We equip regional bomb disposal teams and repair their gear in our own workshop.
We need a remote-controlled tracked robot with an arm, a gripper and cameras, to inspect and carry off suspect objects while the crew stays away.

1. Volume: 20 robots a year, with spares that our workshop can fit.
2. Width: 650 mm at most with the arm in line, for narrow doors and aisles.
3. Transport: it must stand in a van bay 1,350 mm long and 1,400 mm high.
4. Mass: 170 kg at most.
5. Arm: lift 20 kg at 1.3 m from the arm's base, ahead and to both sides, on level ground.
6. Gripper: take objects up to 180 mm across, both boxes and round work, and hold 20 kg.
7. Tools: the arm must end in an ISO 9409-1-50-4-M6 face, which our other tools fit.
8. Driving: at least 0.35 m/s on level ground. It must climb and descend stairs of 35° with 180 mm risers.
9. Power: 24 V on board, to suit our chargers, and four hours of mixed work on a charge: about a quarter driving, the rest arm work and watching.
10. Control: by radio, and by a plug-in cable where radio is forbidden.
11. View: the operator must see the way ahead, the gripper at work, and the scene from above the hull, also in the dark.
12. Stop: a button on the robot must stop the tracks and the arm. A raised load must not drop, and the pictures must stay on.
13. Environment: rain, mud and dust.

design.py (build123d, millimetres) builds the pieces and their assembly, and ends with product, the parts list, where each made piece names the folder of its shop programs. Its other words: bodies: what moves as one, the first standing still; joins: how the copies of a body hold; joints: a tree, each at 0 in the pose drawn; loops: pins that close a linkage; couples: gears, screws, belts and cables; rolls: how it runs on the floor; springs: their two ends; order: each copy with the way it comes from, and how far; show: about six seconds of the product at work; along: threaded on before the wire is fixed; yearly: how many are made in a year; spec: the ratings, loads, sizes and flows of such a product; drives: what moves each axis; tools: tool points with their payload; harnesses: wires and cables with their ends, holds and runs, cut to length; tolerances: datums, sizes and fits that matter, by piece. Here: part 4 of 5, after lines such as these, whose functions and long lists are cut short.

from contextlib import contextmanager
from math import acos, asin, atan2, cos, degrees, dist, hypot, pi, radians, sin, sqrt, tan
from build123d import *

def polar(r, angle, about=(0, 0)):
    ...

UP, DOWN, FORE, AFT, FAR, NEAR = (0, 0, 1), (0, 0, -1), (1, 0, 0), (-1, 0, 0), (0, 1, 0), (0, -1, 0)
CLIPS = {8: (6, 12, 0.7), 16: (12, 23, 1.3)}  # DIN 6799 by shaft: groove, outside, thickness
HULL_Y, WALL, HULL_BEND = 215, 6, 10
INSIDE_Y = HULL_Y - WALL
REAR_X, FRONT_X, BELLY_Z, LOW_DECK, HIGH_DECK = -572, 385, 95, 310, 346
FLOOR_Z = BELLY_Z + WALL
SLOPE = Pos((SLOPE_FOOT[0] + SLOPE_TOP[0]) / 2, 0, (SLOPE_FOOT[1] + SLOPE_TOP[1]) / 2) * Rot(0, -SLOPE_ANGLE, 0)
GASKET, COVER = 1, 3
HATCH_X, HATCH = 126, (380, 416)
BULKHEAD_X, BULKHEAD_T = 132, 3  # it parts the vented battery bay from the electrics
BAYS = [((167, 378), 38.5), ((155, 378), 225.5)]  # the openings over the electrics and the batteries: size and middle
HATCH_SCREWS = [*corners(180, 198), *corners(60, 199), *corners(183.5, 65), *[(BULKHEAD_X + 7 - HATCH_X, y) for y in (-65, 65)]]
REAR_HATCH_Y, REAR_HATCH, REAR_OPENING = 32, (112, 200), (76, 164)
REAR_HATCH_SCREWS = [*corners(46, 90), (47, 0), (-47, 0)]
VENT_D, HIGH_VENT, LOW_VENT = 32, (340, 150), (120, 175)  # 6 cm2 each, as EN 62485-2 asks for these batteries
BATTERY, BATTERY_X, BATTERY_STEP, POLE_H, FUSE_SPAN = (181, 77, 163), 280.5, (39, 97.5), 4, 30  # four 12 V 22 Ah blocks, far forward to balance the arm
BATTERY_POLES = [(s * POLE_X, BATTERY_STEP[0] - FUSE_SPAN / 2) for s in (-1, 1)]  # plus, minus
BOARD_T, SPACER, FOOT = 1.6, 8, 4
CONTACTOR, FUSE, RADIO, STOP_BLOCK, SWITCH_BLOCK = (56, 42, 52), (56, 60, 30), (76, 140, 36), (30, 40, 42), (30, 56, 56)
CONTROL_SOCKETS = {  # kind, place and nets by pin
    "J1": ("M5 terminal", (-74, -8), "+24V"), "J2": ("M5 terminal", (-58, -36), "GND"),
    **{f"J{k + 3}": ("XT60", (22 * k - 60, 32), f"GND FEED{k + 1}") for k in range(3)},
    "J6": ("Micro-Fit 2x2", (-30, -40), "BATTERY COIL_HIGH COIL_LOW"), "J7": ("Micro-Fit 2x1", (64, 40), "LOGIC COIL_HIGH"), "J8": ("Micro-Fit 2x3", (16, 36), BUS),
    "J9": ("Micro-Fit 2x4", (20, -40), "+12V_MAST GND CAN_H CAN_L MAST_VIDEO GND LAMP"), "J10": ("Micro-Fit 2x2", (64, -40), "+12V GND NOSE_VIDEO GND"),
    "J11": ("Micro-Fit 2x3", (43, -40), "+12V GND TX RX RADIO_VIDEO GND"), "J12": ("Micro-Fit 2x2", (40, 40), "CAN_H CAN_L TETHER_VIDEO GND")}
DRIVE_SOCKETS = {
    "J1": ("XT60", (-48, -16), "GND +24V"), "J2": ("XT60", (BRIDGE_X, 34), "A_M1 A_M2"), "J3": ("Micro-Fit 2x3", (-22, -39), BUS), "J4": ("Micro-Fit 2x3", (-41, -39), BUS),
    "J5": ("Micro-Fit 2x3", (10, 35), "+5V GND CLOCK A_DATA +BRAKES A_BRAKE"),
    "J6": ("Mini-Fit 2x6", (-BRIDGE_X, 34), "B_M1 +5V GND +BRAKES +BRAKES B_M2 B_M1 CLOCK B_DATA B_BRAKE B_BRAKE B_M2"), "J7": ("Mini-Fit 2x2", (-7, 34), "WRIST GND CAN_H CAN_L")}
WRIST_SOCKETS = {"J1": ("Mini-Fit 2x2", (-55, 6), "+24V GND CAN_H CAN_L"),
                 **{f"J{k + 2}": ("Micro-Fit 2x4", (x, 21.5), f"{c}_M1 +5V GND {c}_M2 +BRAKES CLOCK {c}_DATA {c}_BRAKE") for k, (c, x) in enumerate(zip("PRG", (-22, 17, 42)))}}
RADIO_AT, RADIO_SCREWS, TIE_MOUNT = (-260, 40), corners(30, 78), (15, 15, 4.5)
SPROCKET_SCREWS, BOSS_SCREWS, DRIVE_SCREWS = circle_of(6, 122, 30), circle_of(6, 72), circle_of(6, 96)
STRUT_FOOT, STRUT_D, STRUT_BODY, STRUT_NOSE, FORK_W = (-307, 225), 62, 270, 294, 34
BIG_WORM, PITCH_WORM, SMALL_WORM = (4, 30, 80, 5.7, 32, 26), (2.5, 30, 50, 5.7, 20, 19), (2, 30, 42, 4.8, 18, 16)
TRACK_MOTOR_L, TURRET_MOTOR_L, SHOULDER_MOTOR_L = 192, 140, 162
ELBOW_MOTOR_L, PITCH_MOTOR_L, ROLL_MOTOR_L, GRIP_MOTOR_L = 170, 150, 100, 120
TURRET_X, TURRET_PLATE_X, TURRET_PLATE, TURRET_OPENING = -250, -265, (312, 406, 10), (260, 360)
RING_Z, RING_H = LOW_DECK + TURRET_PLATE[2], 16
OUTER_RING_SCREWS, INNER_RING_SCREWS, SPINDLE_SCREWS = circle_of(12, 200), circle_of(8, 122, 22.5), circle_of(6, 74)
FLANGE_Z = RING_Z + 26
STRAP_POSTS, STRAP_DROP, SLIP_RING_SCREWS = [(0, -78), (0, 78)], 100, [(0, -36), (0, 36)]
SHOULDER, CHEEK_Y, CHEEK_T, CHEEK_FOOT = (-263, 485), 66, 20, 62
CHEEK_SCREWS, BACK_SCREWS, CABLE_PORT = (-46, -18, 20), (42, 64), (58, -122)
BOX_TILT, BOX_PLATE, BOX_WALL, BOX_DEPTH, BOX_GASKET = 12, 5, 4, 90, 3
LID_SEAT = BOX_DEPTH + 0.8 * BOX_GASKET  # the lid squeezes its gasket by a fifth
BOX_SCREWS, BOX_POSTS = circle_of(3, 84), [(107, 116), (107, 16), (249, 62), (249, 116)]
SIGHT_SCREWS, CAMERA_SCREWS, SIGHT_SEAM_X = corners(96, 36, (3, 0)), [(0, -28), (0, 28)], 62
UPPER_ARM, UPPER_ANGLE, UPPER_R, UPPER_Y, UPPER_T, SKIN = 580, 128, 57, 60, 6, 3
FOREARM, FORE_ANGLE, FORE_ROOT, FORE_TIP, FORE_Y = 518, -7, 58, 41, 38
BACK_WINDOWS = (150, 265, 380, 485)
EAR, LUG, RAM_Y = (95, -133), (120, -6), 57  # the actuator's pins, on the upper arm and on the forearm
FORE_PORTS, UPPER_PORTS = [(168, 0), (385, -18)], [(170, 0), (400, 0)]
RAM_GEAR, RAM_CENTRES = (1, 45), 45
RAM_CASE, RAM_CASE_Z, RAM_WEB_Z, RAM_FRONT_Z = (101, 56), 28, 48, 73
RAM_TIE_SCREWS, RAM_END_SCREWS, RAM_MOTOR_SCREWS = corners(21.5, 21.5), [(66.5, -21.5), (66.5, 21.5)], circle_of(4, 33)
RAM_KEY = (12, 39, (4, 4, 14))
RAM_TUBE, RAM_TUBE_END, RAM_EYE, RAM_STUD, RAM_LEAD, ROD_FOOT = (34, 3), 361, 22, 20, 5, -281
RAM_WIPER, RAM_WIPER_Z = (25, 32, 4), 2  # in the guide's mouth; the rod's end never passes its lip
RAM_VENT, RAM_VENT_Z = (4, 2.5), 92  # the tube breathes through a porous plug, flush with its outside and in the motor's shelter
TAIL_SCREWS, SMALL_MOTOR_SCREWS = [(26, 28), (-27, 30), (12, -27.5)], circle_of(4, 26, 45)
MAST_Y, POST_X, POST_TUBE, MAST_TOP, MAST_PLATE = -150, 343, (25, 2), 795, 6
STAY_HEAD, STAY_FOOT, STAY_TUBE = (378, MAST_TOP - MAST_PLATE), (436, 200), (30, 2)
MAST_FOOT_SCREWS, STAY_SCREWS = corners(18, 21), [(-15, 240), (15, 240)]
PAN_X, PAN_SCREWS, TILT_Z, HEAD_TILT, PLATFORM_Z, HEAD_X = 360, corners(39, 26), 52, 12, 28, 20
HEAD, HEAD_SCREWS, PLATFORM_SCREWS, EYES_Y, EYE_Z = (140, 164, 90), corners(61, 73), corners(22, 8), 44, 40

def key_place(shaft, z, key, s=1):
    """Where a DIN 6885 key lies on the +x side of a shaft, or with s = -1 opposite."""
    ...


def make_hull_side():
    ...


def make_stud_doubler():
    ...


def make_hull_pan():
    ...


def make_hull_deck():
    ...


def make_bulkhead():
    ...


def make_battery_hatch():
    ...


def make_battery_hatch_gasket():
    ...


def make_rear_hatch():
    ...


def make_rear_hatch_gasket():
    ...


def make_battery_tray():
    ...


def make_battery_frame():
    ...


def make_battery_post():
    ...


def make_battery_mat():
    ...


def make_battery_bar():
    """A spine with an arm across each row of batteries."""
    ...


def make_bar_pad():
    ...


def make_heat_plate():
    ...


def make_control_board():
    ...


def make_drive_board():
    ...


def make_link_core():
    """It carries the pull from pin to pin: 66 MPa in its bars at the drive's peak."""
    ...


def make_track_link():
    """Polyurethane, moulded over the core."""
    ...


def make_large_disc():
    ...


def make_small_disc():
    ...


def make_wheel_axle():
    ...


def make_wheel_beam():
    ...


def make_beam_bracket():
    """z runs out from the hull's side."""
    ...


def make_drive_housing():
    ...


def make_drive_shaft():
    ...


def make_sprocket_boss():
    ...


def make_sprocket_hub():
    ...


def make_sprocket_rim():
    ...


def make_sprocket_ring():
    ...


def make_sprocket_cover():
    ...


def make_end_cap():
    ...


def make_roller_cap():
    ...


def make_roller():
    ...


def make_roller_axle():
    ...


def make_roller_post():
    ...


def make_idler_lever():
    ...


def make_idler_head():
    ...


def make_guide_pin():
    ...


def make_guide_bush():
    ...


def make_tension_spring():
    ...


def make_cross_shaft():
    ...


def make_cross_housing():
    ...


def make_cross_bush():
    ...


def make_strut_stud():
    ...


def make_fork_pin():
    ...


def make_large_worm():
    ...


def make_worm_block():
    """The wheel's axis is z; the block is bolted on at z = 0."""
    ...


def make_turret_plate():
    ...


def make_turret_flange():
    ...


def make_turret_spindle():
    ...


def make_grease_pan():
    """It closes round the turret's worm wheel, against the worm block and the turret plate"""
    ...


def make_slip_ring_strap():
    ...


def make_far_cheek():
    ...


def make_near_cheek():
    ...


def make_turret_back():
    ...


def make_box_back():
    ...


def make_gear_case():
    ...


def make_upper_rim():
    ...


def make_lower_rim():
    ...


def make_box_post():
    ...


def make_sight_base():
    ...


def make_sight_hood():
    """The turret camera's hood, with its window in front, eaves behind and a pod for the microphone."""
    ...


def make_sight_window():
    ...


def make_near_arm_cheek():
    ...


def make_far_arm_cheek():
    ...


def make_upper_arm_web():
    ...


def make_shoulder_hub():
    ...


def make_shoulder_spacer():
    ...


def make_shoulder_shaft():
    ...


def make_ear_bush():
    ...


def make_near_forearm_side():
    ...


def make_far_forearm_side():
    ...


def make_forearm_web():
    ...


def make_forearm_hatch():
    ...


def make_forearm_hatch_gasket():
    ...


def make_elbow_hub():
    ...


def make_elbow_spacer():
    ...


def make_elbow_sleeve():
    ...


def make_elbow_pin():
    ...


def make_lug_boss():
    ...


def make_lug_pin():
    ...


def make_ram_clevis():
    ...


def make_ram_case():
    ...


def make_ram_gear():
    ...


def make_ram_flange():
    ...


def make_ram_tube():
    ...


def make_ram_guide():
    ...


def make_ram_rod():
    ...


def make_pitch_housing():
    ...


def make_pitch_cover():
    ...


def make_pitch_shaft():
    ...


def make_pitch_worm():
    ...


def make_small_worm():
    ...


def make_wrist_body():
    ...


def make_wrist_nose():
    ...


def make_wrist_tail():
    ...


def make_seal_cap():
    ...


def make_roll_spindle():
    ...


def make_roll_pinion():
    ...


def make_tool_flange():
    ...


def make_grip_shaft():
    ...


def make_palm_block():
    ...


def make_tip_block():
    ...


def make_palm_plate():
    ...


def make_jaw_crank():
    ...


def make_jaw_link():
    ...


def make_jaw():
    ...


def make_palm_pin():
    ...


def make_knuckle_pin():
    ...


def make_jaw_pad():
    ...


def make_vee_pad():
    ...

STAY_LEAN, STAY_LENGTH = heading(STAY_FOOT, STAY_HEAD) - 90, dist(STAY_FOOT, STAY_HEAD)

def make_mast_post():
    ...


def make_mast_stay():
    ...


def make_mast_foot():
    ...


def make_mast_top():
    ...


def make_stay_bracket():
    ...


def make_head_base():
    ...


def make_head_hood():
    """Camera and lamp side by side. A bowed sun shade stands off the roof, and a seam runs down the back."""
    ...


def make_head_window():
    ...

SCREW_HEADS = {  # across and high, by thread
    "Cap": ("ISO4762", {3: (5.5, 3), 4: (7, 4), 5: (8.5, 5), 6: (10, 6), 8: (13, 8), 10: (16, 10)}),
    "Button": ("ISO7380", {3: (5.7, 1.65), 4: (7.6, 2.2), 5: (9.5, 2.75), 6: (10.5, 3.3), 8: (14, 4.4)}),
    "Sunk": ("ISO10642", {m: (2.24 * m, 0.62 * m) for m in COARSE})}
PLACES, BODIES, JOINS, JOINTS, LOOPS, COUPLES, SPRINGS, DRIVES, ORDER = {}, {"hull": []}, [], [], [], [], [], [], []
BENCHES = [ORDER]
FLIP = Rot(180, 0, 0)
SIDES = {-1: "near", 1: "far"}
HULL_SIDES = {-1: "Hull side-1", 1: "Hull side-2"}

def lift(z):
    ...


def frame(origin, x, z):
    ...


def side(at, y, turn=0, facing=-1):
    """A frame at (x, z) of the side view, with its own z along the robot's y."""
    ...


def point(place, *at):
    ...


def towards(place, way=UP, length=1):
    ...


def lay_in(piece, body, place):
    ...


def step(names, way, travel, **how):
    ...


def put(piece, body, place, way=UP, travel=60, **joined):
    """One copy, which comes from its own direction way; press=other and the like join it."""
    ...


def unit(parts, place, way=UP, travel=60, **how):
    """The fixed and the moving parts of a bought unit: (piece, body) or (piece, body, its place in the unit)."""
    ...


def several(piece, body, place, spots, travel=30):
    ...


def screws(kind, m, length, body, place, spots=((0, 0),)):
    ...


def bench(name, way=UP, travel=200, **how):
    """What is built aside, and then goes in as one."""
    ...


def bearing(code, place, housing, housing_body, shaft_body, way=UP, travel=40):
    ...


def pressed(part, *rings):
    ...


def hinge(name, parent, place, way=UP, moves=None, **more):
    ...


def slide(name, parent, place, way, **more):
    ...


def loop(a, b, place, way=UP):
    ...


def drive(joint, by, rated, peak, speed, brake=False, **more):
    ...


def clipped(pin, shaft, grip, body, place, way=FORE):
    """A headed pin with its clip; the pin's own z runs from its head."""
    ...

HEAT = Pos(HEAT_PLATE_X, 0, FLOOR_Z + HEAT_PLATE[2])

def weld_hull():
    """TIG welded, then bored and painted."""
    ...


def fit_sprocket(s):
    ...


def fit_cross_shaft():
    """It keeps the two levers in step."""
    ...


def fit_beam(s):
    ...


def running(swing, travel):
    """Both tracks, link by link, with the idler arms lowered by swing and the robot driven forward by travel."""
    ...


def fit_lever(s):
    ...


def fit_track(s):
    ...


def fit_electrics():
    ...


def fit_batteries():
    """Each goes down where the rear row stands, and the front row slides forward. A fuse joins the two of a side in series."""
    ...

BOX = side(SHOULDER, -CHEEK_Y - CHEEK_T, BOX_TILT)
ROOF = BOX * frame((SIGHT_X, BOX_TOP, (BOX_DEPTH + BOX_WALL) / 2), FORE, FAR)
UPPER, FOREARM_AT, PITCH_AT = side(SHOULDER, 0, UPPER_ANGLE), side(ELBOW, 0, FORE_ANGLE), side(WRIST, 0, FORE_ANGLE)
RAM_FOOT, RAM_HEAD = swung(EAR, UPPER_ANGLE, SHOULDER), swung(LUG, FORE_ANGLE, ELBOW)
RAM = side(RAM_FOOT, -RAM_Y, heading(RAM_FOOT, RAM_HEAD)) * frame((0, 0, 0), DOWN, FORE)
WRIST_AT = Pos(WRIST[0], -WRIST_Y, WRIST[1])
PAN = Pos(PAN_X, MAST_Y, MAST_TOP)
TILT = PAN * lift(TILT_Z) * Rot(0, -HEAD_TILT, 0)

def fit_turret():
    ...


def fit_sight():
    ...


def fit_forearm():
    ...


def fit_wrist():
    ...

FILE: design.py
def fit_actuator():
    ram, eye, beside = "actuator", RAM * lift(dist(RAM_FOOT, RAM_HEAD)), RAM * Pos(RAM_CENTRES, 0)
    with bench(ram, path=[towards(RAM, NEAR, 45), [0, -300, 0]]):
        case = put("Ram case", ram, RAM)
        inner, _ = bearing("1242", RAM * lift(RAM_WEB_Z), case, ram, "ball screw")
        pair = unit([("Ball screw", "ball screw", RAM), ("Ball nut", "actuator rod", eye)], Location(), towards(RAM))
        key, = unit([("Key 4x4x14", "ball screw")], RAM * Location(key_place(*RAM_KEY)), path=[towards(RAM, FORE, 6), towards(RAM, DOWN, 40)])
        gear = put("Ram gear", "ball screw", RAM, DOWN)
        put("Thin nut M10", "ball screw", RAM * lift(30) * FLIP)
        motor = unit([("Elbow gearmotor", ram), ("Elbow gearmotor shaft", "elbow pinion")], beside * lift(RAM_WEB_Z) * FLIP, DOWN)
        screws("Sunk", 4, 12, ram, beside * lift(RAM_WEB_Z - 5) * FLIP, RAM_MOTOR_SCREWS)
        pinion = put("Ram gear", "elbow pinion", beside, DOWN, glue=motor[1])
        put("Ram rod", "actuator rod", eye, travel=240)
        with bench("actuator tube", towards(RAM), 320):
            pipe = put("Ram tube", ram, RAM, weld=put("Ram flange", ram, RAM * lift(RAM_FRONT_Z)))
            guide = put("Ram guide", ram, RAM * lift(RAM_TUBE_END), glue=pipe)
            put("Ram wiper", ram, RAM * lift(RAM_TUBE_END + RAM_WIPER_Z), press=guide)
            put("Ram vent", ram, RAM * frame((RAM_TUBE[0] / 2, 0, RAM_VENT_Z), UP, FORE), travel=20, press=pipe)
        put("Rod end", "actuator rod", eye)
        put("Ram clevis", ram, RAM, DOWN)
        screws("Cap", 5, 60, ram, RAM * lift(20) * FLIP, RAM_TIE_SCREWS)
        screws("Cap", 5, 16, ram, RAM * lift(20) * FLIP, RAM_END_SCREWS)
    pressed(pair[0], inner, key)
    clipped("Fork pin", 16, FORK_W + 0.3, ram, side(RAM_FOOT, FORK_W / 2 - RAM_Y))
    clipped("Lug pin", 16, FORE_Y + RAM_Y + 9.3, "forearm", side(RAM_HEAD, FORE_Y), FAR)
    hinge(ram, "upper arm", RAM, FORE, range=[-3.6, 6.1])
    slide("actuator rod", ram, RAM, UP, range=[-9.2, 217])
    hinge("ball screw", ram, RAM * lift(60))
    hinge("elbow pinion", ram, beside * lift(60))
    loop("actuator rod", "forearm", eye, FORE)
    COUPLES.append({"follows": "ball screw", "drive": "actuator rod", "ratio": -360 / RAM_LEAD, "between": pair, "unit": True})
    COUPLES.append({"follows": "elbow pinion", "drive": "ball screw", "ratio": -1, "between": [pinion, gear]})
    drive("elbow", motor, 300, 450, 6.2, True)  # 0.17 N m x 57 x 0.75 gives 8.1 kN at 10 mm/s; the lever is 37 mm at its shortest and 93 on average


def fit_mast():
    top, deck = TILT * Pos(HEAD_X, 0, PLATFORM_Z), Pos(POST_X, MAST_Y, HIGH_DECK)
    with bench("mast", (1, 0, 1)):
        post = put("Mast post", "hull", Pos(POST_X, MAST_Y), weld=put("Mast foot", "hull", deck))
        plate = put("Mast top", "hull", PAN * lift(-MAST_PLATE), weld=post)
        stay = put("Mast stay", "hull", Pos(STAY_FOOT[0], MAST_Y, STAY_FOOT[1]) * Rot(0, -STAY_LEAN, 0), DOWN, weld=plate)
        put("Stay bracket", "hull", Pos(0, MAST_Y), DOWN, weld=stay)
    screws("Button", 6, 12, "hull", deck * lift(MAST_PLATE), MAST_FOOT_SCREWS)
    screws("Button", 6, 12, "hull", frame((FRONT_X + MAST_PLATE, MAST_Y, 0), FAR, FORE), STAY_SCREWS)
    head = unit([("Pan base", "hull"), ("Pan housing", "camera pan"), ("Tilt platform", "camera tilt", PAN.inverse() * TILT)], PAN)
    screws("Button", 5, 10, "hull", PAN * lift(FOOT), PAN_SCREWS)
    put("Head base", "camera tilt", top)
    screws("Button", 4, 8, "camera tilt", top * Pos(-HEAD_X, 0, 4), PLATFORM_SCREWS)
    for piece, s in (("Mast camera", -1), ("Mast lamp", 1)):
        put(piece, "camera tilt", top * Pos(36, s * EYES_Y, 4))
        screws("Button", 4, 8, "camera tilt", top * Pos(36, s * EYES_Y, 4 + FOOT), CAMERA_SCREWS)
    wire_head()
    with bench("head hood", towards(top), 90):
        hood = put("Head hood", "camera tilt", top * lift(4))
        for s in SIDES:
            put("Head window", "camera tilt", top * frame((HEAD[0] / 2 - 2, s * EYES_Y, 4 + EYE_Z), UP, FORE), glue=hood)
    several("Hood screw", "camera tilt", top * FLIP, HEAD_SCREWS, 15)
    hinge("camera pan", "hull", PAN * lift(20), range=[-170, 170])
    hinge("camera tilt", "camera pan", TILT, NEAR, range=[-60 - HEAD_TILT, 60 - HEAD_TILT])
    drive("camera pan", head[:2], 3, 5, 30)
    drive("camera tilt", head[1:], 3, 5, 30)


def close_hull():
    """The big hatch's rear edge goes in first, under the drive box."""
    aft = {"path": [[0, 0, 100], [-200, 0, 200]]}
    tilted = {"turn": {"at": [HATCH_X - HATCH[0] / 2, 0, HIGH_DECK + GASKET], "axis": NEAR, "angle": 35}, "path": [[60, 0, 30], [0, 0, 180], [0, 450, 250]]}
    for piece, place, spots, way_in in (("Battery hatch", Pos(HATCH_X, 0, HIGH_DECK), HATCH_SCREWS, tilted), ("Rear hatch", SLOPE * Pos(0, REAR_HATCH_Y), REAR_HATCH_SCREWS, aft)):
        put(piece + " gasket", "hull", place, travel=10)
        unit([(piece, "hull")], place * lift(GASKET), **way_in)
        step([lay_in("Button screw M5x10", "hull", place * Pos(*at, GASKET + COVER)) for at in spots], UP, 0, path=[towards(place, UP, 12), [0, 0, 300], [-200, 0, 200]])


def close_box():
    put("Box gasket", "turret", BOX * lift(BOX_DEPTH), glue="Lower rim-1")
    put("Box lid", "turret", BOX * lift(LID_SEAT))
    screws("Button", 5, 10, "turret", BOX * lift(LID_SEAT + COVER), BOX_POSTS)


# 24 V: two strings of two batteries, each fused 50 A; then an 80 A fuse, main switch, contactor and control board, for 87 A at the tracks' peak.
#   Feed 1, fused 35 A, Drive board-1: near track motor, 18 A and 44 A for seconds, and the idler arms' two actuators in parallel, 4.2 A each.
#   Feed 2, fused 35 A, Drive board-2: far track motor, the same, and turret motor, 6.5 A.
#   Feed 3, fused 25 A, through the slip ring to Drive board-3: shoulder motor, 11.5 A, and elbow motor, 6 A; then through a 7 A fuse to
#   the wrist board: pitch motor, 4.3 A, roll motor, 1.3 A, and grip motor, 2.3 A.
#   Every motor has a brake, which its board feeds through a 2 A fuse, and an encoder on that board's 5 V; the far actuator's encoder is spare.
#   The controllers keep the sum on each feed under its fuse: not all axes pull their full load at once.
# 12 V from the control board, ahead of the contactor: 2 A for radio, driving and turret camera, and 2 A for the mast's camera, lamp and pan and tilt unit.
# A 4 A charger on the tether socket reaches the batteries through a 5 A fuse, with the main switch off.
# The stop button lies in the contactor's coil: it cuts the tracks and the arm and lets the brakes close, while the cameras stay on and can be turned.
# The hull's fuses, and the plugs of all that hangs under the turret plate, are reached through the big hatch.
HARNESSES = []
HEAVY, STRING, FEED, SIGNAL = "AWG6 silicone", "AWG10 silicone", "AWG12 silicone", "AWG24 PTFE"
COLOURS = {"GND": "black", "+": "red", "M1": "red", "M2": "blue", "CAN_H": "yellow", "CAN_L": "green", "CLOCK": "yellow", "DATA": "green", "BRAKE": "brown", "": "white"}


def plug(board_name, ref, **more):
    return {"board": board_name, "ref": ref, **more}


def end(copy, by, at, out, **more):
    """A terminal, socket or lead of a bought unit, in the unit's own coordinates."""
    piece, number = copy.rsplit("-", 1)
    place = PLACES[piece][int(number) - 1]
    return {"on": copy, "by": by, "at": point(place, *at), "out": towards(place, out), **more, "row": towards(place, more.get("row", FORE if out[2] else UP))}


def tie(copy, body, place, bundle=5, **how):
    """A tie on a mount that is glued to a copy; the bundle runs along the place's x."""
    mount, = unit([("Tie mount", body)], place, travel=8, **how)
    JOINS.append([mount, copy, "glue"])
    return {"tie": mount, "at": point(place, 0, 0, TIE_MOUNT[2] + bundle / 2), "along": towards(place, FORE)}


def hull_tie(copy, place, bundle):
    """Its mount goes in while the hull is still empty, by the nearest opening."""
    x, y, _ = place.position
    opening = BAYS[x > BULKHEAD_X][1] if x > -100 else TURRET_PLATE_X
    hold = tie(copy, "hull", place, bundle, path=[towards(place, UP, 35), [opening - x, -y / 5, 0], [0, 0, 400]])
    ORDER.insert(EMPTY_HULL, ORDER.pop())
    return hold


def floor_tie(x, y, turn=0, bundle=5):
    return hull_tie("Hull pan-1", Pos(x, y, FLOOR_Z) * Rot(0, 0, turn), bundle)


def side_tie(s, x, z, turn=0, bundle=3):
    return hull_tie(HULL_SIDES[s], side((x, z), s * INSIDE_Y, turn, -s), bundle)


def aftward(y, bundle, xs=(-145, -260, -375)):
    """A row of ties along the floor, with the lengths between them."""
    return [v for x in xs for v in (xs[0] - xs[1] + 1, floor_tie(x, y, 180, bundle))][1:]


def grip(piece, number):
    place = PLACES[piece][number - 1]
    return {"by": f"{piece}-{number}", "at": point(place, 0, 0, 2), "along": towards(place)}


def wire(net, a, b, size=SIGNAL, amps=0.5):
    return [net, a, b, f"{size} {next(colour for word, colour in COLOURS.items() if word in net)}", amps]


def cores(socket, a, b, pins=None, size=SIGNAL, amps=0.5):
    """Wires from pins of a board's socket to the same pins at the other end."""
    return [wire(net, f"{a}.{pin}", f"{b}.{pin}", size, amps) for pin, net in enumerate(socket[2].split(), 1) if not pins or pin in pins]


def motor_cores(amps, b="b", second=False):
    """From the twelve-pole socket of a drive board, which has pins for a second motor and brake."""
    power, signals = ((7, 12), (5, 11)) if second else ((1, 6), (2, 3, 4, 8, 9, 10))
    return cores(DRIVE_SOCKETS["J6"], "a", b, power, "AWG18 silicone", amps) + cores(DRIVE_SOCKETS["J6"], "a", b, signals, amps=0.3)


def main_motor_lead(name, card, size, amps, tails, *way):
    """The power plug and the signal plug of a drive board, whose tails meet at the first hold of the way."""
    holds, via = numbered(way[:-1])
    harness(name, {"a": plug(card, "J2", keyed="length"), "s": plug(card, "J5", keyed="length"), "b": way[-1]}, holds,
            [run("a", tails[0], via[0]), run("s", tails[1], via[0], cover="twisted"), run(*via, "b", cover="braid")],
            wires=[wire(f"A_M{k}", f"a.{k}", f"b.{k + 6}", size, amps) for k in (1, 2)] + cores(DRIVE_SOCKETS["J5"], "s", "b", amps=0.3))


def harness(name, ends, holds, runs, **conductors):
    """It is laid after the last step so far."""
    HARNESSES.append({"name": name, "after": BENCHES[-1][-1]["put"][0], "ends": ends, "holds": holds, "runs": runs, **conductors})


def run(*via, cover=None):
    return {"via": [list(v) if isinstance(v, tuple) else v for v in via], **({"cover": cover} if cover else {})}


def numbered(way):
    """The holds of a way by their names, and the way with these names in their places."""
    return {f"t{k}": v for k, v in enumerate(way) if isinstance(v, dict)}, [f"t{k}" if isinstance(v, dict) else v for k, v in enumerate(way)]


def link(name, a, *way, cover=None, **conductors):
    """From one end to another, by free lengths, points and holds."""
    holds, via = numbered(way[:-1])
    harness(name, {"a": a, "b": way[-1]}, holds, [run("a", *via, "b", cover=cover)], **conductors)


def heavy_link(name, net, *way, size=HEAVY, amps=50):
    link(name, *way, wires=[[net, "a.1", "b.1", f"{size} {'black' if net == 'GND' else 'red'}", amps]])


CONTROL, NEAR_CARD, FAR_CARD, LIFTING, WRIST_CARD = "Control board-1", "Drive board-1", "Drive board-2", "Drive board-3", "Wrist board-1"


def wire_power():
    poles = [end("Main switch contacts-1", "ferrule", (SWITCH_BLOCK[0] / 2, s * 14, -44), FORE) for s in SIDES]
    heavy_link("Switch feed", "FUSED", end("Fuse holder-1", "ferrule", (-FUSE[0] / 2, -20, 15), AFT), 175, *aftward(-168, 7.5, (-140, -230, -320)), 205, (-372, -175, 200), poles[0])
    heavy_link("Contactor feed", "BATTERY", end("Contactor-1", "ferrule", (-14, 0, CONTACTOR[2]), UP), 265, (-10, -125, 190),
               *aftward(-142, 7.5, (-140, -230, -320)), 205, (-372, -148, 200), poles[1])
    heavy_link("Drive rail", "+24V", end("Contactor-1", "ferrule", (CONTACTOR[0] / 2, -8, 36), FORE), 104, (122, -50, 135), plug(CONTROL, "J1", by="ring M5", out=(*polar(1, -25), 0)))
    heavy_link("Battery minus", "GND", end("Fuse holder-1", "ferrule", (-14, 18, FUSE[2]), UP), 240, (60, -92, 205), (105, -62, 190), (122, -38, 150), plug(CONTROL, "J2", by="ring M5", out=(*polar(1, -55), 0)))
    link("Contactor lead", plug(CONTROL, "J6"), 160, (85, -5, 195), end("Contactor-1", "lead", (8, 12, CONTACTOR[2]), UP), cover="sleeve",
         wires=cores(CONTROL_SOCKETS["J6"], "a", "b", size="AWG18 silicone", amps=1.7))
    for k, (card, *way) in enumerate(((NEAR_CARD, 170, (-12, -54, 170)), (FAR_CARD, 120, (-12, 28, 170))), 1):
        link(f"Feed {k}", plug(CONTROL, f"J{k + 2}", keyed="length"), *way, plug(card, "J1", keyed="length"),
             wires=[wire("GND", "a.1", "b.1", FEED, 26), wire(f"FEED{k}>+24V", "a.2", "b.2", FEED, 26)])
    link("Charge lead", end("Fuse holder-1", "ferrule", (0, -FUSE[1] / 2, 15), NEAR), 95, *aftward(-192, 3, (-15, -140, -265, -390)),
         235, (-425, -165, 190), (-450, -120, 250), end("Tether socket-1", "solder", (7, 0, -20), DOWN), wires=[wire("+CHARGE", "a.1", "b.1", "AWG18 silicone", 4)])


def wire_hull():
    for name, a, middle, b in (("First bus lead", plug(CONTROL, "J8"), (-3, 0, 147), plug(NEAR_CARD, "J3")), ("Second bus lead", plug(NEAR_CARD, "J4"), (-25, -20, 149), plug(FAR_CARD, "J3"))):
        link(name, a, 200, middle, b, cover="twisted", wires=cores(DRIVE_SOCKETS["J3"], "a", "b"))
    for k, (s, card, y, last) in enumerate(zip(SIDES, (NEAR_CARD, FAR_CARD), (-40, 105), (185, 200)), 1):
        main_motor_lead(f"{SIDES[s].title()} track lead", card, FEED, 18, (115, 110), *aftward(y, 9, (-190, -310)), last,
                        end(f"Track gearmotor-{k}", "lead", (37, 0, 16 - TRACK_MOTOR_L), FORE))
    holds = {"t0": floor_tie(-190, -95, 180, 7), "t1": floor_tie(-310, -95, 180, 7), "t2": floor_tie(-385, -5, 90), "t3": floor_tie(-385, 110, 90),
             **{f"{word} port": grip("Side grommet", k) for k, word in enumerate(SIDES.values(), 1)}}
    # Each branch is threaded out through the hull's side, and through its actuator's gland, which grips it, to the terminals behind
    harness("Actuator loom", {"a": plug(NEAR_CARD, "J6"), **{SIDES[s]: end(f"Strut body-{k}", "spring", (s * STRUT_D / 2, 0, 60), (s, 0, 0), pitch=0.6) for k, s in enumerate(SIDES, 1)}}, holds,
            [run("a", 110, "t0", 121, "t1", cover="braid"), run("t1", 245, (-365, -110, 170), "near port", cover="braid"), run("t1", 135, "t2", 116, "t3", 210, "far port", cover="braid"),
             *(run(f"{word} port", 195, (-355, s * 238, 264), (-300, s * 238, 268), (-255, s * 228, 255), word, cover="braid") for s, word in SIDES.items())],
            wires=motor_cores(4.2, "near") + motor_cores(4.2, "far", True))
    holds = {**{f"t{k}": floor_tie(-20 - 115 * k, 190, 180) for k in range(4)}, "t4": floor_tie(-415, 95, -90, 3), "t5": floor_tie(-415, -50, -90, 3)}
    harness("Rear loom",
            {"r": plug(CONTROL, "J11"), "s": plug(CONTROL, "J7"), "t": plug(CONTROL, "J12"), "radio": end("Radio-1", "Micro-Fit 2x3", (0, 40, RADIO[2]), UP),
             "stop": end("Stop button contacts-1", "ferrule", (STOP_BLOCK[0] / 2, 0, -32), FORE, row=FAR, pitch=12), "tether": end("Tether socket-1", "solder", (0, 0, -20), DOWN, row=FAR)}, holds,
            [*(run(a, length, "t0", cover="twisted") for a, length in zip("rst", (175, 95, 125))), run("t0", 116, "t1", 116, "t2", 116, "t3", cover="braid"),
             run("t2", 225, (-300, 120, 175), "radio", cover="twisted"), run("t3", 200, (-405, 180, 190), "stop", cover="sleeve"),
             run("t3", 125, "t4", 147, "t5", 230, (-425, -110, 190), (-455, -105, 250), "tether", cover="twisted")],
            wires=cores(CONTROL_SOCKETS["J11"], "r", "radio") + cores(CONTROL_SOCKETS["J7"], "s", "stop", size="AWG20 silicone")
            + cores(CONTROL_SOCKETS["J12"], "t", "tether", (1, 2, 3)) + cores(CONTROL_SOCKETS["J12"], "t", "tether", (4,), "AWG18 PTFE", 4))
    link("Aerial lead", end("Radio-1", "SMA", (0, -50, RADIO[2]), UP, fitted_in_place=True), 315, (-195, -90, 195), side_tie(-1, -110, 200, 20), 140, side_tie(-1, 10, 255, 20), 140,
         grip("Bulkhead grommet", 5), 130, side_tie(-1, 255, 305), 125, end("Aerial-1", "lead", (0, 0, -14), DOWN), cables=[{"kind": "coax RG174", "d": 2.8, "from": "a", "to": "b"}])
    holds = {"t0": hull_tie("Bulkhead-1", frame((BULKHEAD_X, 125, 215), UP, AFT), 5), "port": grip("Bulkhead grommet", 6), "t1": side_tie(1, 265, 320, 0, 5),
             **{f"t{k + 2}": hull_tie("Hull deck-1", frame((FRONT_X - WALL, 150 - 120 * k, 315), NEAR, AFT), 5) for k in range(3)}}
    harness("Front loom", {"m": plug(CONTROL, "J9", fitted_in_place=True), "c": plug(CONTROL, "J10", keyed="length", fitted_in_place=True),
                           "camera": end("Driving camera-1", "Micro-Fit 2x2", (0, 0, 0), DOWN, fitted_in_place=True), "mast": end("Pan base-1", "lead", (POST_X - PAN_X, 0, 0), DOWN)}, holds,
            [*(run(a, length, "t0", cover="twisted") for a, length in zip("mc", (105, 95))), run("t0", 145, "port", 140, "t1", 140, "t2", 121, "t3", cover="braid"),
             run("t3", 100, (368, 0, 280), "camera", cover="twisted"), run("t3", 121, "t4", 555, (POST_X, MAST_Y, 338), (POST_X, MAST_Y, 560), "mast", cover="braid")],
            wires=cores(CONTROL_SOCKETS["J9"], "m", "mast", amps=1) + cores(CONTROL_SOCKETS["J10"], "c", "camera"))


def wire_batteries():
    """The outer pole of each battery, through the bulkhead to the fuse block."""
    crossing = lambda z: hull_tie("Bulkhead-1", frame((BULKHEAD_X + BULKHEAD_T, 40, z), NEAR, FORE), 5.5)
    for k, (name, number, pole, *way) in enumerate((("Near string minus", 3, 1, 160), ("Near string plus", 1, 0, 210),
                                                    ("Far string minus", 2, 1, 210, crossing(305), 185), ("Far string plus", 4, 0, 205, crossing(275), 140))):
        out = (1 - 2 * pole, 1, 0) if number < 3 else NEAR
        heavy_link(name, ("PACK", "GND")[pole], end(f"Battery-{number}", "ring M5", (*BATTERY_POLES[pole], BATTERY[2] + POLE_H), out), *way, grip("Bulkhead grommet", k + 1), 150,
                   end("Fuse holder-1", "ferrule", (18, 14 * k - 21, FUSE[2]), UP), size=STRING, amps=25)


def wire_head():
    back = (-24, 0, EYE_Z)
    harness("Head loom", {"a": end("Tilt platform-1", "lead", (0, 0, PLATFORM_Z), UP), "camera": end("Mast camera-1", "Micro-Fit 2x2", back, AFT),
                          "lamp": end("Mast lamp-1", "Micro-Fit 2x1", back, AFT)}, {},
            [run("a", 85, point(TILT, 0, s * 28, 66), b, cover="twisted") for s, b in ((-1, "camera"), (1, "lamp"))],
            wires=[wire(net, f"a.{k}", b) for k, (net, b) in enumerate((("+12V_MAST", "camera.1"), ("GND", "camera.2"), ("MAST_VIDEO", "camera.3"), ("GND", "camera.4"),
                                                                        ("+12V_MAST", "lamp.1"), ("LAMP", "lamp.2")), 1)])


def wire_turret_plate():
    """These leads hang from the turret plate as it goes on, and are tied down and plugged in through the hatch."""
    link("Turret lead", plug(FAR_CARD, "J6"), 180, (-135, 10, 165), floor_tie(-150, -68, -90), 210, side_tie(-1, -195, 225, 140), 130,
         end("Turret gearmotor-1", "lead", (-24, 0, 14 - TURRET_MOTOR_L), AFT), cover="braid", wires=motor_cores(6.5))
    link("Ring bus lead", plug(FAR_CARD, "J4"), 185, (-85, 78, 165), floor_tie(-148, 60, 180, 3), 160, (-215, 60, 175), end("Slip ring case-1", "lead", (0, 28, -28), FAR),
         cover="twisted", wires=cores(DRIVE_SOCKETS["J4"], "a", "b"))
    between_boards = tie("Heat plate-1", "hull", HEAT * Pos(-85, 11) * Rot(0, 0, 180), 7, path=[[0, 0, 120], [120, 0, 0], [0, 0, 200]])
    link("Ring feed", plug(CONTROL, "J5", keyed="length"), 205, (-10, 25, 195), between_boards, 165, end("Slip ring case-1", "lead", (28, 0, -28), FORE),
         wires=cores(CONTROL_SOCKETS["J5"], "a", "b", size="AWG14 silicone", amps=22))


def wire_sight():
    link("Turret camera lead", plug(LIFTING, "J4", keyed="label"), 190, point(BOX, 160, 70, 55), point(BOX, 191, 112, 65), point(ROOF, 5, -18, 12),
         end("Turret camera-1", "Micro-Fit 2x3", (-25, 0, 30), AFT),
         cover="twisted", wires=cores(DRIVE_SOCKETS["J4"], "a", "b", (1, 2, 5, 6)))

def wire_arm():
    threaded, port = {"fitted_in_place": True}, side(SHOULDER, 0) * Pos(*CABLE_PORT)
    main_motor_lead("Shoulder lead", LIFTING, "AWG14 silicone", 11.5, (41, 55), {"at": point(BOX, 206, 84, 66), "along": towards(BOX, NEAR)}, 90,
                    end("Shoulder gearmotor-1", "lead", (0, 24, 14 - SHOULDER_MOTOR_L), FAR))
    holds = {"t1": tie("Turret flange-1", "turret", Pos(port.position.X, -42, FLANGE_Z) * Rot(0, 0, -90), 8), "bush": grip("Spindle bush", 1), "inlet": grip("Box grommet", 1)}
    harness("Turret loom", {"ring": end("Slip ring rotor-1", "lead", (0, 0, 44), UP),
                            "feed": plug(LIFTING, "J1", keyed="length", **threaded), "bus": plug(LIFTING, "J3", keyed="label", **threaded)}, holds,
            [run("ring", 87, "bush", 120, (-228, 8, 378), "t1", 265, point(port, 0, 0, 92), (-180, -130, 365), (-120, -152, 385), (-84, -158, 420), "inlet", cover="grey sleeve"),
             run("inlet", 150, point(BOX, 128, 20, 76), "feed"), run("inlet", 130, point(BOX, 146, 5, 72), "bus", cover="twisted")],
            wires=[wire(net, f"feed.{k}", f"ring.{k + 6}", "AWG14 silicone", 22) for k, net in ((1, "GND"), (2, "+24V"))] + cores(DRIVE_SOCKETS["J3"], "bus", "ring"))
    gap = -(UPPER_Y - UPPER_T + FORE_Y) / 2
    holds = {f"t{k}": tie("Far arm cheek-1", "upper arm", UPPER * Pos(x, y, UPPER_T - UPPER_Y), d,
                          path=[towards(UPPER, UP, 50), towards(UPPER, FORE, BACK_WINDOWS[1] - x), towards(UPPER, FAR, 300)])
             for k, (x, y, d) in enumerate(((235, 0, 8), (305, 0, 8), (465, 30, 5)), 1)}
    holds |= {"t4": tie("Far forearm side-1", "forearm", FOREARM_AT * Pos(90, 27, -FORE_Y) * FLIP), "outlet": grip("Box grommet", 2), "inlet": grip("Arm grommet", 1)}
    harness("Arm loom", {"a": plug(LIFTING, "J6", **threaded), "w": plug(LIFTING, "J7", **threaded), "wrist": plug(WRIST_CARD, "J1", **threaded),
                         "b": end("Elbow gearmotor-1", "lead", (0, 0, -ELBOW_MOTOR_L), DOWN)}, holds,
            [run("a", 85, point(BOX, 132, 88, 68), "outlet"), run("w", 120, point(BOX, 150, 82, 72), "outlet"),
             run("outlet", 695, (-225, -166, 570), (-258, -200, 545), (-263, -202, 500), *(point(UPPER, 0, 0, z) for z in (165, 0, -88)), point(UPPER, 40, 0, -118),
                 point(UPPER, 110, 0, -95), point(UPPER, *UPPER_PORTS[0], -57), "t1", 71, "t2", cover="light grey braid"),
             run("t2", 170, point(UPPER, 348, -55, 0), "b", cover="braid"),
             run("t2", 166, "t3", 330, *(point(UPPER, *polar(41, a, (UPPER_ARM, 0)), gap) for a in (90, 45, 0, -45)), "t4", 110, point(FOREARM_AT, 145, 12, -64), "inlet", cover="braid"),
             run("inlet", 130, point(FOREARM_AT, 192, 0, 24), "wrist")],
            wires=motor_cores(6) + [wire("WRIST>+24V", "w.1", "wrist.1", "AWG20 silicone", 6.5)]
            + cores(DRIVE_SOCKETS["J7"], "w", "wrist", (2,), "AWG20 silicone", 6.5) + cores(DRIVE_SOCKETS["J7"], "w", "wrist", (3, 4), amps=0.1))


def wire_wrist(on_forearm):
    threaded, fine, power, signals = {"fitted_in_place": True, "keyed": "colour"}, "AWG26 PTFE", (1, 4), (2, 3, 5, 6, 7, 8)
    link("Pitch lead", plug(WRIST_CARD, "J2", keyed="colour"), 165, point(FOREARM_AT, 305, 0, 25), end("Pitch gearmotor-1", "lead", (0, 0, -PITCH_MOTOR_L), DOWN),
         wires=cores(WRIST_SOCKETS["J2"], "a", "b", power, "AWG20 silicone", 4.3) + cores(WRIST_SOCKETS["J2"], "a", "b", signals, fine, 0.1))
    holds = {**{name: {**hold, "after": "@wrist unit"} for name, hold in on_forearm.items()},
             "bush": grip("Cable bush", 1), "fork": {"at": point(WRIST_AT, 0, 25, -26), "along": DOWN}}
    harness("Wrist loom", {"J3": plug(WRIST_CARD, "J3", **threaded), "J4": plug(WRIST_CARD, "J4", **threaded),
                           "roll": end("Roll gearmotor-1", "lead", (*polar(14, 40), 6 - ROLL_MOTOR_L), (*polar(1, 40), 0)),
                           "grip": end("Grip gearmotor-1", "lead", (0, 14, 6 - GRIP_MOTOR_L), FAR)}, holds,
            [*(run(ref, length, point(FOREARM_AT, 345, -12, 15), "outlet") for ref, length in (("J3", 155), ("J4", 135))),
             run("outlet", 110, point(FOREARM_AT, 410, -19, -62), "t1", 230, point(PITCH_AT, -30, 0, -85), *(point(PITCH_AT, 0, 0, z) for z in (-50, 0)), "bush", cover="braid"),
             run("bush", 40, "fork"),
             run("fork", 55, point(WRIST_AT, -10, 21, -50), "roll"), run("fork", 60, point(WRIST_AT, 0, 26, -62), "grip")],
            wires=[w for ref, b in (("J3", "roll"), ("J4", "grip"))
                   for w in cores(WRIST_SOCKETS[ref], ref, b, power, "AWG22 PTFE", 2.3) + cores(WRIST_SOCKETS[ref], ref, b, signals, fine, 0.1)])


weld_hull()
EMPTY_HULL = len(ORDER)
for hand in SIDES:
    fit_sprocket(hand)
fit_cross_shaft()
for hand in SIDES:
    fit_beam(hand)
    fit_lever(hand)
    fit_track(hand)
fit_electrics()
fit_mast()
wire_power()
wire_hull()
fit_batteries()
wire_batteries()
fit_turret()
wire_turret_plate()
close_hull()
fit_forearm()
fit_actuator()
fit_sight()
wire_arm()
fit_wrist()
close_box()


SHOW = [{"move": running(2.5 * k, 8 * k), "seconds": 0.1, "steady": True} for k in range(1, 26)] + [
    {"move": {"turret": -100, "shoulder": 35, "elbow": 60, "wrist pitch": 110, "jaws": 27, "camera pan": -130, "camera tilt": -40}, "seconds": 1.5},
    {"move": {"shoulder": 85, "elbow": 52, "wrist pitch": 147, "wrist roll": 75}, "seconds": 1.1},
    {"move": {"jaws": -6}, "seconds": 0.6},
    {"move": {"shoulder": 60, "elbow": 85, "wrist pitch": 125, "wrist roll": 165, "turret": -150, "camera pan": -160, "camera tilt": 0}, "seconds": 1.3}]

# ================================================================ the pieces
RED, GREY, PALE, DARK, WHITE = "#b5301a paint", "#5c5956 paint", "#9d9c9a paint", "#1c1c1e paint", "#e6e3e0 paint"
SHEET, BILLET, SHAFT, BRONZE, STAINLESS = "aluminium 5052-H32", "aluminium 6061-T6", "alloy steel 42CrMo4", "phosphor bronze", "stainless steel 304"  # 42CrMo4 comes quenched and tempered
MADE = {
    (SHEET, RED): ["Hull pan", "Hull deck", "Hull side", "Stud doubler", "Bulkhead", "Battery tray", "Battery frame", "Battery hatch", "Rear hatch", "Turret back", "Box back", "Upper rim",
                   "Lower rim", "Box lid", "Near arm cheek", "Far arm cheek", "Upper arm web", "Near forearm side", "Far forearm side", "Forearm web", "Forearm hatch"],
    (BILLET, RED): ["Turret plate", "Turret flange", "Near cheek", "Far cheek", "Gear case", "Battery post", "Box post", "Elbow hub", "Lug boss", "Roller post"],
    (BILLET, GREY): ["Large disc", "Small disc", "Wheel beam", "Idler head", "Roller", "Sprocket rim", "Sprocket cover", "Drive housing", "Cross housing", "End cap", "Roller cap"],
    (BILLET, PALE): ["Beam bracket", "Sprocket hub"],
    (BILLET, "#85827f paint"): ["Idler lever", "Palm plate"],
    (BILLET, DARK): ["Ram case", "Ram clevis"],
    (BILLET, "aluminium"): ["Battery bar", "Worm block", "Palm block", "Tip block", "Jaw link", "Jaw"],
    (BILLET, "#8a8378 paint"): ["Pitch housing", "Pitch cover", "Wrist body", "Wrist nose", "Wrist tail", "Seal cap"],
    (SHEET, "aluminium"): ["Heat plate", "Slip ring strap"],
    (SHEET, WHITE): ["Sight base", "Head base"],
    ("PA12", WHITE): ["Sight hood"],
    ("PA12", "black plastic"): ["Grease pan"],
    ("PA12", "#c6c6cc paint"): ["Head hood"],
    ("acrylic", "clear"): ["Sight window", "Head window"],
    (SHAFT, "blackened steel"): ["Drive shaft", "Cross shaft", "Turret spindle", "Shoulder shaft", "Pitch shaft", "Roll spindle", "Roll pinion", "Ram gear", "Grip shaft"],
    (SHAFT, "steel"): ["Large worm", "Pitch worm", "Small worm"],
    (SHAFT, "zinc steel"): ["Lug pin", "Fork pin", "Palm pin", "Knuckle pin", "Tool flange", "Strut stud"],
    (SHAFT, "chrome"): ["Guide pin"],
    ("steel C45", "zinc steel"): ["Wheel axle", "Roller axle", "Sprocket boss", "Shoulder hub", "Shoulder spacer", "Elbow spacer", "Elbow sleeve"],
    ("steel C45", "steel"): ["Link core"],
    (SHAFT, RED): ["Elbow pin"],
    ("structural steel S355", "#5e2018 paint"): ["Mast foot", "Mast top", "Stay bracket", "Mast post", "Mast stay"],
    ("structural steel S355", GREY): ["Sprocket ring"],
    ("structural steel S355", "zinc steel"): ["Jaw crank"],
    ("structural steel S355", DARK): ["Ram flange", "Ram tube"],
    (STAINLESS, "stainless steel"): ["Ram rod"],
    ("spring steel", "steel"): ["Tension spring"],
    (BRONZE, "bronze"): ["Cross bush", "Guide bush", "Ear bush", "Ram guide"],
    ("TPU", "#625d56 plastic"): ["Track link"],
    ("rubber EPDM", "black rubber"): ["Battery hatch gasket", "Rear hatch gasket", "Forearm hatch gasket", "Box gasket", "Battery mat", "Jaw pad", "Vee pad"],
    ("foam", "black rubber"): ["Bar pad"],
    ("FR4", "green"): ["Control board", "Drive board", "Wrist board"]}


def threads(male, d, pitch, z0, z1, spots=((0, 0),)):
    return [{"male": male, "d": d, "pitch": pitch, "from": [x, y, z0], "to": [x, y, z1]} for x, y in spots]


def sold_as(name, finish, *parts):
    """A bought unit; each part is (piece, grams) or (piece, grams, threads)."""
    return {piece: {"bought": name, "finish": finish, "grams": grams, **({"threads": tapped[0]} if tapped else {})} for piece, grams, *tapped in parts}


def gearmotor(piece, watts, ratio, grams, *tapped, output=("shaft", 50)):
    name = f"DC motor 24 V {watts} W with planetary gearhead {ratio}:1, spring-applied brake and multi-turn encoder"
    return sold_as(name, "black paint", (piece, grams, *tapped), (f"{piece} {output[0]}", output[1]))


def rolling(code, name, grams):
    return sold_as(name, "steel", (f"Bearing {code} inner", round(0.3 * grams)), (f"Bearing {code} outer", round(0.7 * grams)))


def rubber(name, grams):
    return {"bought": name, "material": "rubber NBR", "finish": "black rubber", "grams": grams}


BOUGHT = {
    **{piece: {"bought": f"{SCREW_HEADS[piece.split()[0]][0]} {piece.split()[2]}"} for piece in PLACES if piece.split()[0] in SCREW_HEADS},
    **{piece: {"bought": f"parallel key DIN 6885 A {piece[4:]}", "material": "steel C45", "finish": "steel"} for piece in PLACES if piece.startswith("Key ")},
    **{f"Clip {d}": {"bought": f"DIN6799 {size[0]}"} for d, size in CLIPS.items()},
    **{f"Bearing {code} {part}": {"bought": f"BEARING {code}"} for code in ("6003", "6004", "6005", "6202") for part in ("inner", "outer")},
    **rolling("7201", "angular contact ball bearing 7201B-2RS 12x32x10", 37), **rolling("7001", "angular contact ball bearing 7001A-2RS 12x28x8", 21),
    **rolling("3202", "double-row ball bearing 3202-2RS 15x35x15.9", 66), **rolling("3205", "double-row ball bearing 3205-2RS 25x52x20.6", 180),
    **rolling("6008", "ball bearing 6008-2RS 40x68x15", 190), **rolling("6206", "ball bearing 6206-2RS 30x62x16", 200),
    **rolling("NJ1008", "cylindrical roller bearing NJ1008 40x68x15, 26 kN static", 230),
    **{piece: {"bought": f"throated worm wheel, module {pair[0]}, {pair[1]} teeth, for a one-start worm at {pair[2]} centres, with finished bore",
               "material": "aluminium bronze CuAl10Ni", "finish": "bronze", "grams": grams}
       for piece, pair, grams in (("Worm wheel", BIG_WORM, 2140), ("Pitch wheel", PITCH_WORM, 550), ("Jaw wheel", SMALL_WORM, 380))},
    **rolling("30205", "taper roller bearing 30205 25x52x16.25", 150), **rolling("1242", "double-direction thrust ball bearing ZKLN1242-2RS 12x42x25", 200),
    "Track pin": {"bought": "centre-grooved pin ISO 8742 6x70", "material": STAINLESS, "finish": "stainless steel"},
    "Cross pin": {"bought": "heavy coiled spring pin ISO 8748 6x28", "material": "spring steel", "finish": "steel"},
    "Block dowel": {"bought": "ISO2338 6x60"}, "Crank dowel": {"bought": "ISO2338 6x32"}, "Flange dowel": {"bought": "ISO2338 6x12"}, "Palm dowel": {"bought": "ISO2338 5x45"},
    "Stop screw": {"bought": "ISO4017 M6x30"}, "Hood screw": {"bought": "TAPPING 4.2x13"}, "Thin nut M6": {"bought": "ISO4035 M6"}, "Thin nut M10": {"bought": "ISO4035 M10"},
    "Axle nut": {"bought": "ISO7040 M12"}, "Axle washer": {"bought": "ISO7089 M12"},
    **sold_as("lock nut KM8 M40x1.5", "steel", ("Lock nut M40", 85, threads(False, 40, 1.5, 0, 9))),
    **sold_as("lock nut KM3 M17x1", "steel", ("Lock nut M17", 13, threads(False, 17, 1, 0, 5))),
    **sold_as("support washer DIN 988 25x35x2", "steel", ("Shim ring", 7)),
    **sold_as("hexagon spacer M3x8, male and female", "brass", ("Board spacer", 2, threads(True, 3, 0.5, 0, -3) + threads(False, 3, 0.5, SPACER, SPACER - 6))),
    **sold_as("hexagon spacer M6x100, male and female", "zinc steel", ("Strap post", 66, threads(True, 6, 1, 0, -9) + threads(False, 6, 1, STRAP_DROP, STRAP_DROP - 12))),
    "Drive seal": rubber("double-lip shaft seal 30x47x7", 16), "Cross seal": rubber("lip shaft seal 40x52x7", 14), "Roll seal": rubber("lip shaft seal 32x42x4", 5),
    "Shoulder seal": rubber("lip shaft seal 50x62x5", 10), "Guide wiper": rubber("wiper seal 12x16x3", 1),
    "Ram wiper": rubber("double-lip wiper seal 25x32x4", 2),
    "Ram vent": {"bought": "press-in breather plug 4 x 2.5, 40 micron", "material": "sintered bronze", "finish": "bronze", "grams": 0.2},
    "Bore cap": rubber("sealing end cap 25x7, rubber over a steel cup", 5),
    "Side grommet": rubber("sealing grommet for a 20 mm hole, 6 mm sheet and 5.5 mm cable", 3),
    "Bulkhead grommet": rubber("membrane grommet for a 20 mm hole, 3 mm sheet and cable of 2.5 to 5.5 mm", 3),
    "Heat pad": {"bought": "soft thermal gap pad 5 W/mK, 110 x 18 x 9, adhesive on one side", "material": "silicone", "finish": "grey plastic", "grams": 45},
    "Arm grommet": rubber("sealing grommet for a 20 mm hole, 3 mm sheet and 6 mm cable", 3), "Box grommet": rubber("sealing grommet for a 20 mm hole, 4 mm sheet and 7.5 mm cable", 3),
    "Cable bush": rubber("sealing bush 5.5 x 11 x 5", 1), "Spindle bush": rubber("split sealing bush 7.5 x 26 x 8", 5),
    "Tie mount": {"bought": "cable tie mount 15 x 15", "material": "nylon PA6", "finish": "black plastic", "grams": 0.5},
    **gearmotor("Track gearmotor", 350, 72, 6000, threads(False, 6, 1, 0, -14, DRIVE_SCREWS), output=("sleeve", 200)),
    **gearmotor("Turret gearmotor", 130, 108, 1750), **gearmotor("Shoulder gearmotor", 230, 226, 2450),
    **gearmotor("Elbow gearmotor", 120, 57, 1050, threads(False, 4, 0.7, 0, -8, RAM_MOTOR_SCREWS), output=("shaft", 30)),
    **gearmotor("Pitch gearmotor", 85, 113, 950, output=("shaft", 20)),
    **gearmotor("Roll gearmotor", 25, 560, 420, threads(False, 3, 0.5, 0, -7, SMALL_MOTOR_SCREWS), output=("shaft", 15)),
    **gearmotor("Grip gearmotor", 45, 370, 540, threads(False, 3, 0.5, 0, -7, SMALL_MOTOR_SCREWS), output=("shaft", 20)),
    **sold_as("ball screw 16x5, 16 kN static, with machined end and tapped cylindrical nut", "steel", ("Ball screw", 380, threads(True, 10, 1.5, 30.5, 24.5)),
              ("Ball nut", 110, threads(False, 24, 1.5, ROD_FOOT + 11, ROD_FOOT))),
    **sold_as("rod eye with a lined bush, 16 mm, M20x1.5", "blackened steel", ("Rod end", 160, threads(True, 20, 1.5, -RAM_EYE, -RAM_EYE - RAM_STUD))),
    **sold_as("sealed in-line ball screw actuator 24 V 80 W, 5 kN, 175 mm stroke, with spring-applied brake and encoder", PALE, ("Strut body", 2100), ("Strut rod", 550)),
    **sold_as("sealed four-point slewing bearing 96x220x16", "steel", ("Slewing ring outer", 1850, threads(False, 8, 1.25, 0, 13, OUTER_RING_SCREWS)),
              ("Slewing ring inner", 1450, threads(False, 8, 1.25, RING_H, 3, INNER_RING_SCREWS))),
    **sold_as("slip ring, 2 x 25 A and 6 x 2 A", "black paint", ("Slip ring case", 230, threads(False, 5, 0.8, 0, 6, SLIP_RING_SCREWS)), ("Slip ring rotor", 90)),
    **sold_as("sealed lead battery 12 V 22 Ah", "dark grey plastic", ("Battery", 6400, threads(False, 5, 0.8, BATTERY[2] + POLE_H, BATTERY[2] + POLE_H - 10, BATTERY_POLES))),
    **sold_as("bolt-down MIDI fuse 50 A, ignition protected", "red plastic", ("String fuse", 4)),
    **sold_as("sealed DC contactor 100 A, coil 24 V 2 W, with a tap fused 3 A", "black plastic", ("Contactor", 260)),
    **sold_as("fuse block with an 80 A fuse, a 5 A fuse and a minus bar", "black plastic", ("Fuse holder", 150)),
    **sold_as("radio modem and video transmitter 12 V 8 W", "aluminium", ("Radio", 450)),
    **sold_as("whip aerial with M10 stud", "black rubber", ("Aerial", 60, threads(True, 10, 1.5, 0, -14))),
    **sold_as("flame-arresting vent plug M32x1.5, 6 cm2 free", "black plastic", ("Breather", 18, threads(True, VENT_D, 1.5, 0, -13))),
    **sold_as("gland lock nut M32x1.5", "black plastic", ("Breather nut", 5, threads(False, VENT_D, 1.5, 0, 6))),
    **sold_as("sealed 7-pole flange socket, 10 A, with dust cap", "chrome", ("Tether socket", 60)),
    **sold_as("sealed colour camera with ring lamp 12 V 5 W", "black paint", ("Driving camera", 220)),
    **sold_as("colour camera with microphone 12 V 2 W", "black paint", ("Turret camera", 160)),
    **sold_as("colour zoom camera 12 V 4 W", "black paint", ("Mast camera", 210)), **sold_as("LED spot lamp 12 V 5 W", "aluminium", ("Mast lamp", 150)),
    **sold_as("latching mushroom head for a stop button, 22 mm", "red plastic", ("Stop button", 40, threads(True, 22, 1.5, 0, -22))),
    **sold_as("stop switch block, normally closed, 24 V 3 A", "black plastic", ("Stop button contacts", 30, threads(False, 22, 1.5, 0, -18))),
    **sold_as("handle for a main switch, 22 mm", "red plastic", ("Main switch", 40, threads(True, 22, 1.5, 0, -22))),
    **sold_as("main switch block 24 V 100 A", "black plastic", ("Main switch contacts", 130, threads(False, 22, 1.5, 0, -18))),
    **sold_as("pan and tilt servo unit 12 V 8 W with drivers and slip rings", PALE, ("Pan base", 320), ("Pan housing", 260),
              ("Tilt platform", 70, threads(False, 4, 0.7, PLATFORM_Z, PLATFORM_Z - 5, PLATFORM_SCREWS)))}


def copies(piece, shape):
    return [place * shape for place in PLACES[piece]]


if __name__ == "__main__":
    assembly = Compound(children=[
        *copies("Hull pan", make_hull_pan()),  # Hull pan
        *copies("Battery tray", make_battery_tray()),  # Battery tray
        *copies("Battery frame", make_battery_frame()),  # Battery frame
        *copies("Battery post", make_battery_post()),  # Battery post
        *copies("Bulkhead", make_bulkhead()),  # Bulkhead
        *copies("Hull side", make_hull_side()),  # Hull side
        *copies("Stud doubler", make_stud_doubler()),  # Stud doubler
        *copies("Hull deck", make_hull_deck()),  # Hull deck
        *copies("Drive housing", make_drive_housing()),  # Drive housing
        *copies("Drive shaft", make_drive_shaft()),  # Drive shaft
        *copies("Sprocket hub", make_sprocket_hub()),  # Sprocket hub
        *copies("Sprocket boss", make_sprocket_boss()),  # Sprocket boss
        *copies("Sprocket ring", make_sprocket_ring()),  # Sprocket ring
        *copies("Sprocket rim", make_sprocket_rim()),  # Sprocket rim
        *copies("Sprocket cover", make_sprocket_cover()),  # Sprocket cover
        *copies("Cross housing", make_cross_housing()),  # Cross housing
        *copies("Cross bush", make_cross_bush()),  # Cross bush
        *copies("Cross shaft", make_cross_shaft()),  # Cross shaft
        *copies("Wheel beam", make_wheel_beam()),  # Wheel beam
        *copies("Beam bracket", make_beam_bracket()),  # Beam bracket
        *copies("Large disc", make_large_disc()),  # Large disc
        *copies("Wheel axle", make_wheel_axle()),  # Wheel axle
        *copies("Small disc", make_small_disc()),  # Small disc
        *copies("Idler lever", make_idler_lever()),  # Idler lever
        *copies("Tension spring", make_tension_spring()),  # Tension spring
        *copies("Guide pin", make_guide_pin()),  # Guide pin
        *copies("Guide bush", make_guide_bush()),  # Guide bush
        *copies("Idler head", make_idler_head()),  # Idler head
        *copies("End cap", make_end_cap()),  # End cap
        *copies("Strut stud", make_strut_stud()),  # Strut stud
        *copies("Fork pin", make_fork_pin()),  # Fork pin
        *copies("Link core", make_link_core()),  # Link core
        *copies("Track link", make_track_link()),  # Track link
        *copies("Roller post", make_roller_post()),  # Roller post
        *copies("Roller axle", make_roller_axle()),  # Roller axle
        *copies("Roller", make_roller()),  # Roller
        *copies("Roller cap", make_roller_cap()),  # Roller cap
        *copies("Heat plate", make_heat_plate()),  # Heat plate
        *copies("Control board", make_control_board()),  # Control board
        *copies("Drive board", make_drive_board()),  # Drive board
        *copies("Mast foot", make_mast_foot()),  # Mast foot
        *copies("Mast post", make_mast_post()),  # Mast post
        *copies("Mast top", make_mast_top()),  # Mast top
        *copies("Mast stay", make_mast_stay()),  # Mast stay
        *copies("Stay bracket", make_stay_bracket()),  # Stay bracket
        *copies("Head base", make_head_base()),  # Head base
        *copies("Head hood", make_head_hood()),  # Head hood
        *copies("Head window", make_head_window()),  # Head window
        *copies("Battery mat", make_battery_mat()),  # Battery mat
        *copies("Battery bar", make_battery_bar()),  # Battery bar
        *copies("Bar pad", make_bar_pad()),  # Bar pad
        *copies("Turret plate", make_turret_plate()),  # Turret plate
        *copies("Turret spindle", make_turret_spindle()),  # Turret spindle
        *copies("Turret flange", make_turret_flange()),  # Turret flange
        *copies("Near cheek", make_near_cheek()),  # Near cheek
        *copies("Far cheek", make_far_cheek()),  # Far cheek
        *copies("Turret back", make_turret_back()),  # Turret back
        *copies("Worm block", make_worm_block()),  # Worm block
        *copies("Large worm", make_large_worm()),  # Large worm
        *copies("Grease pan", make_grease_pan()),  # Grease pan
        *copies("Slip ring strap", make_slip_ring_strap()),  # Slip ring strap
        *copies("Far arm cheek", make_far_arm_cheek()),  # Far arm cheek
        *copies("Upper arm web", make_upper_arm_web()),  # Upper arm web
        *copies("Near arm cheek", make_near_arm_cheek()),  # Near arm cheek
        *copies("Ear bush", make_ear_bush()),  # Ear bush
        *copies("Shoulder hub", make_shoulder_hub()),  # Shoulder hub
        *copies("Shoulder shaft", make_shoulder_shaft()),  # Shoulder shaft
        *copies("Shoulder spacer", make_shoulder_spacer()),  # Shoulder spacer
        *copies("Box back", make_box_back()),  # Box back
        *copies("Box post", make_box_post()),  # Box post
        *copies("Lower rim", make_lower_rim()),  # Lower rim
        *copies("Upper rim", make_upper_rim()),  # Upper rim
        *copies("Gear case", make_gear_case()),  # Gear case
        *copies("Battery hatch gasket", make_battery_hatch_gasket()),  # Battery hatch gasket
        *copies("Battery hatch", make_battery_hatch()),  # Battery hatch
        *copies("Rear hatch gasket", make_rear_hatch_gasket()),  # Rear hatch gasket
        *copies("Rear hatch", make_rear_hatch()),  # Rear hatch
        *copies("Far forearm side", make_far_forearm_side()),  # Far forearm side
        *copies("Elbow hub", make_elbow_hub()),  # Elbow hub
        *copies("Lug boss", make_lug_boss()),  # Lug boss
        *copies("Forearm web", make_forearm_web()),  # Forearm web
        *copies("Near forearm side", make_near_forearm_side()),  # Near forearm side
        *copies("Elbow sleeve", make_elbow_sleeve()),  # Elbow sleeve
        *copies("Elbow spacer", make_elbow_spacer()),  # Elbow spacer
        *copies("Elbow pin", make_elbow_pin()),  # Elbow pin
        *copies("Ram case", make_ram_case()),  # Ram case
        *copies("Ram gear", make_ram_gear()),  # Ram gear
        *copies("Ram rod", make_ram_rod()),  # Ram rod
        *copies("Ram flange", make_ram_flange()),  # Ram flange
        *copies("Ram tube", make_ram_tube()),  # Ram tube
        *copies("Ram guide", make_ram_guide()),  # Ram guide
        *copies("Ram clevis", make_ram_clevis()),  # Ram clevis
        *copies("Lug pin", make_lug_pin()),  # Lug pin
        *copies("Sight base", make_sight_base()),  # Sight base
        *copies("Sight hood", make_sight_hood()),  # Sight hood
        *copies("Sight window", make_sight_window()),  # Sight window
        *copies("Pitch housing", make_pitch_housing()),  # Pitch housing
        *copies("Wrist body", make_wrist_body()),  # Wrist body
        *copies("Pitch shaft", make_pitch_shaft()),  # Pitch shaft
        *copies("Grip shaft", make_grip_shaft()),  # Grip shaft
        *copies("Roll pinion", make_roll_pinion()),  # Roll pinion
        *copies("Roll spindle", make_roll_spindle()),  # Roll spindle
        *copies("Wrist nose", make_wrist_nose()),  # Wrist nose
        *copies("Seal cap", make_seal_cap()),  # Seal cap
        *copies("Tool flange", make_tool_flange()),  # Tool flange
        *copies("Pitch cover", make_pitch_cover()),  # Pitch cover
        *copies("Pitch worm", make_pitch_worm()),  # Pitch worm
        *copies("Wrist tail", make_wrist_tail()),  # Wrist tail
        *copies("Palm block", make_palm_block()),  # Palm block
        *copies("Small worm", make_small_worm()),  # Small worm
        *copies("Tip block", make_tip_block()),  # Tip block
        *copies("Jaw crank", make_jaw_crank()),  # Jaw crank
        *copies("Jaw", make_jaw()),  # Jaw
        *copies("Jaw pad", make_jaw_pad()),  # Jaw pad
        *copies("Vee pad", make_vee_pad()),  # Vee pad
        *copies("Jaw link", make_jaw_link()),  # Jaw link
        *copies("Knuckle pin", make_knuckle_pin()),  # Knuckle pin
        *copies("Palm plate", make_palm_plate()),  # Palm plate
        *copies("Palm pin", make_palm_pin()),  # Palm pin
        *copies("Forearm hatch", make_forearm_hatch()),  # Forearm hatch
        *copies("Forearm hatch gasket", make_forearm_hatch_gasket()),  # Forearm hatch gasket
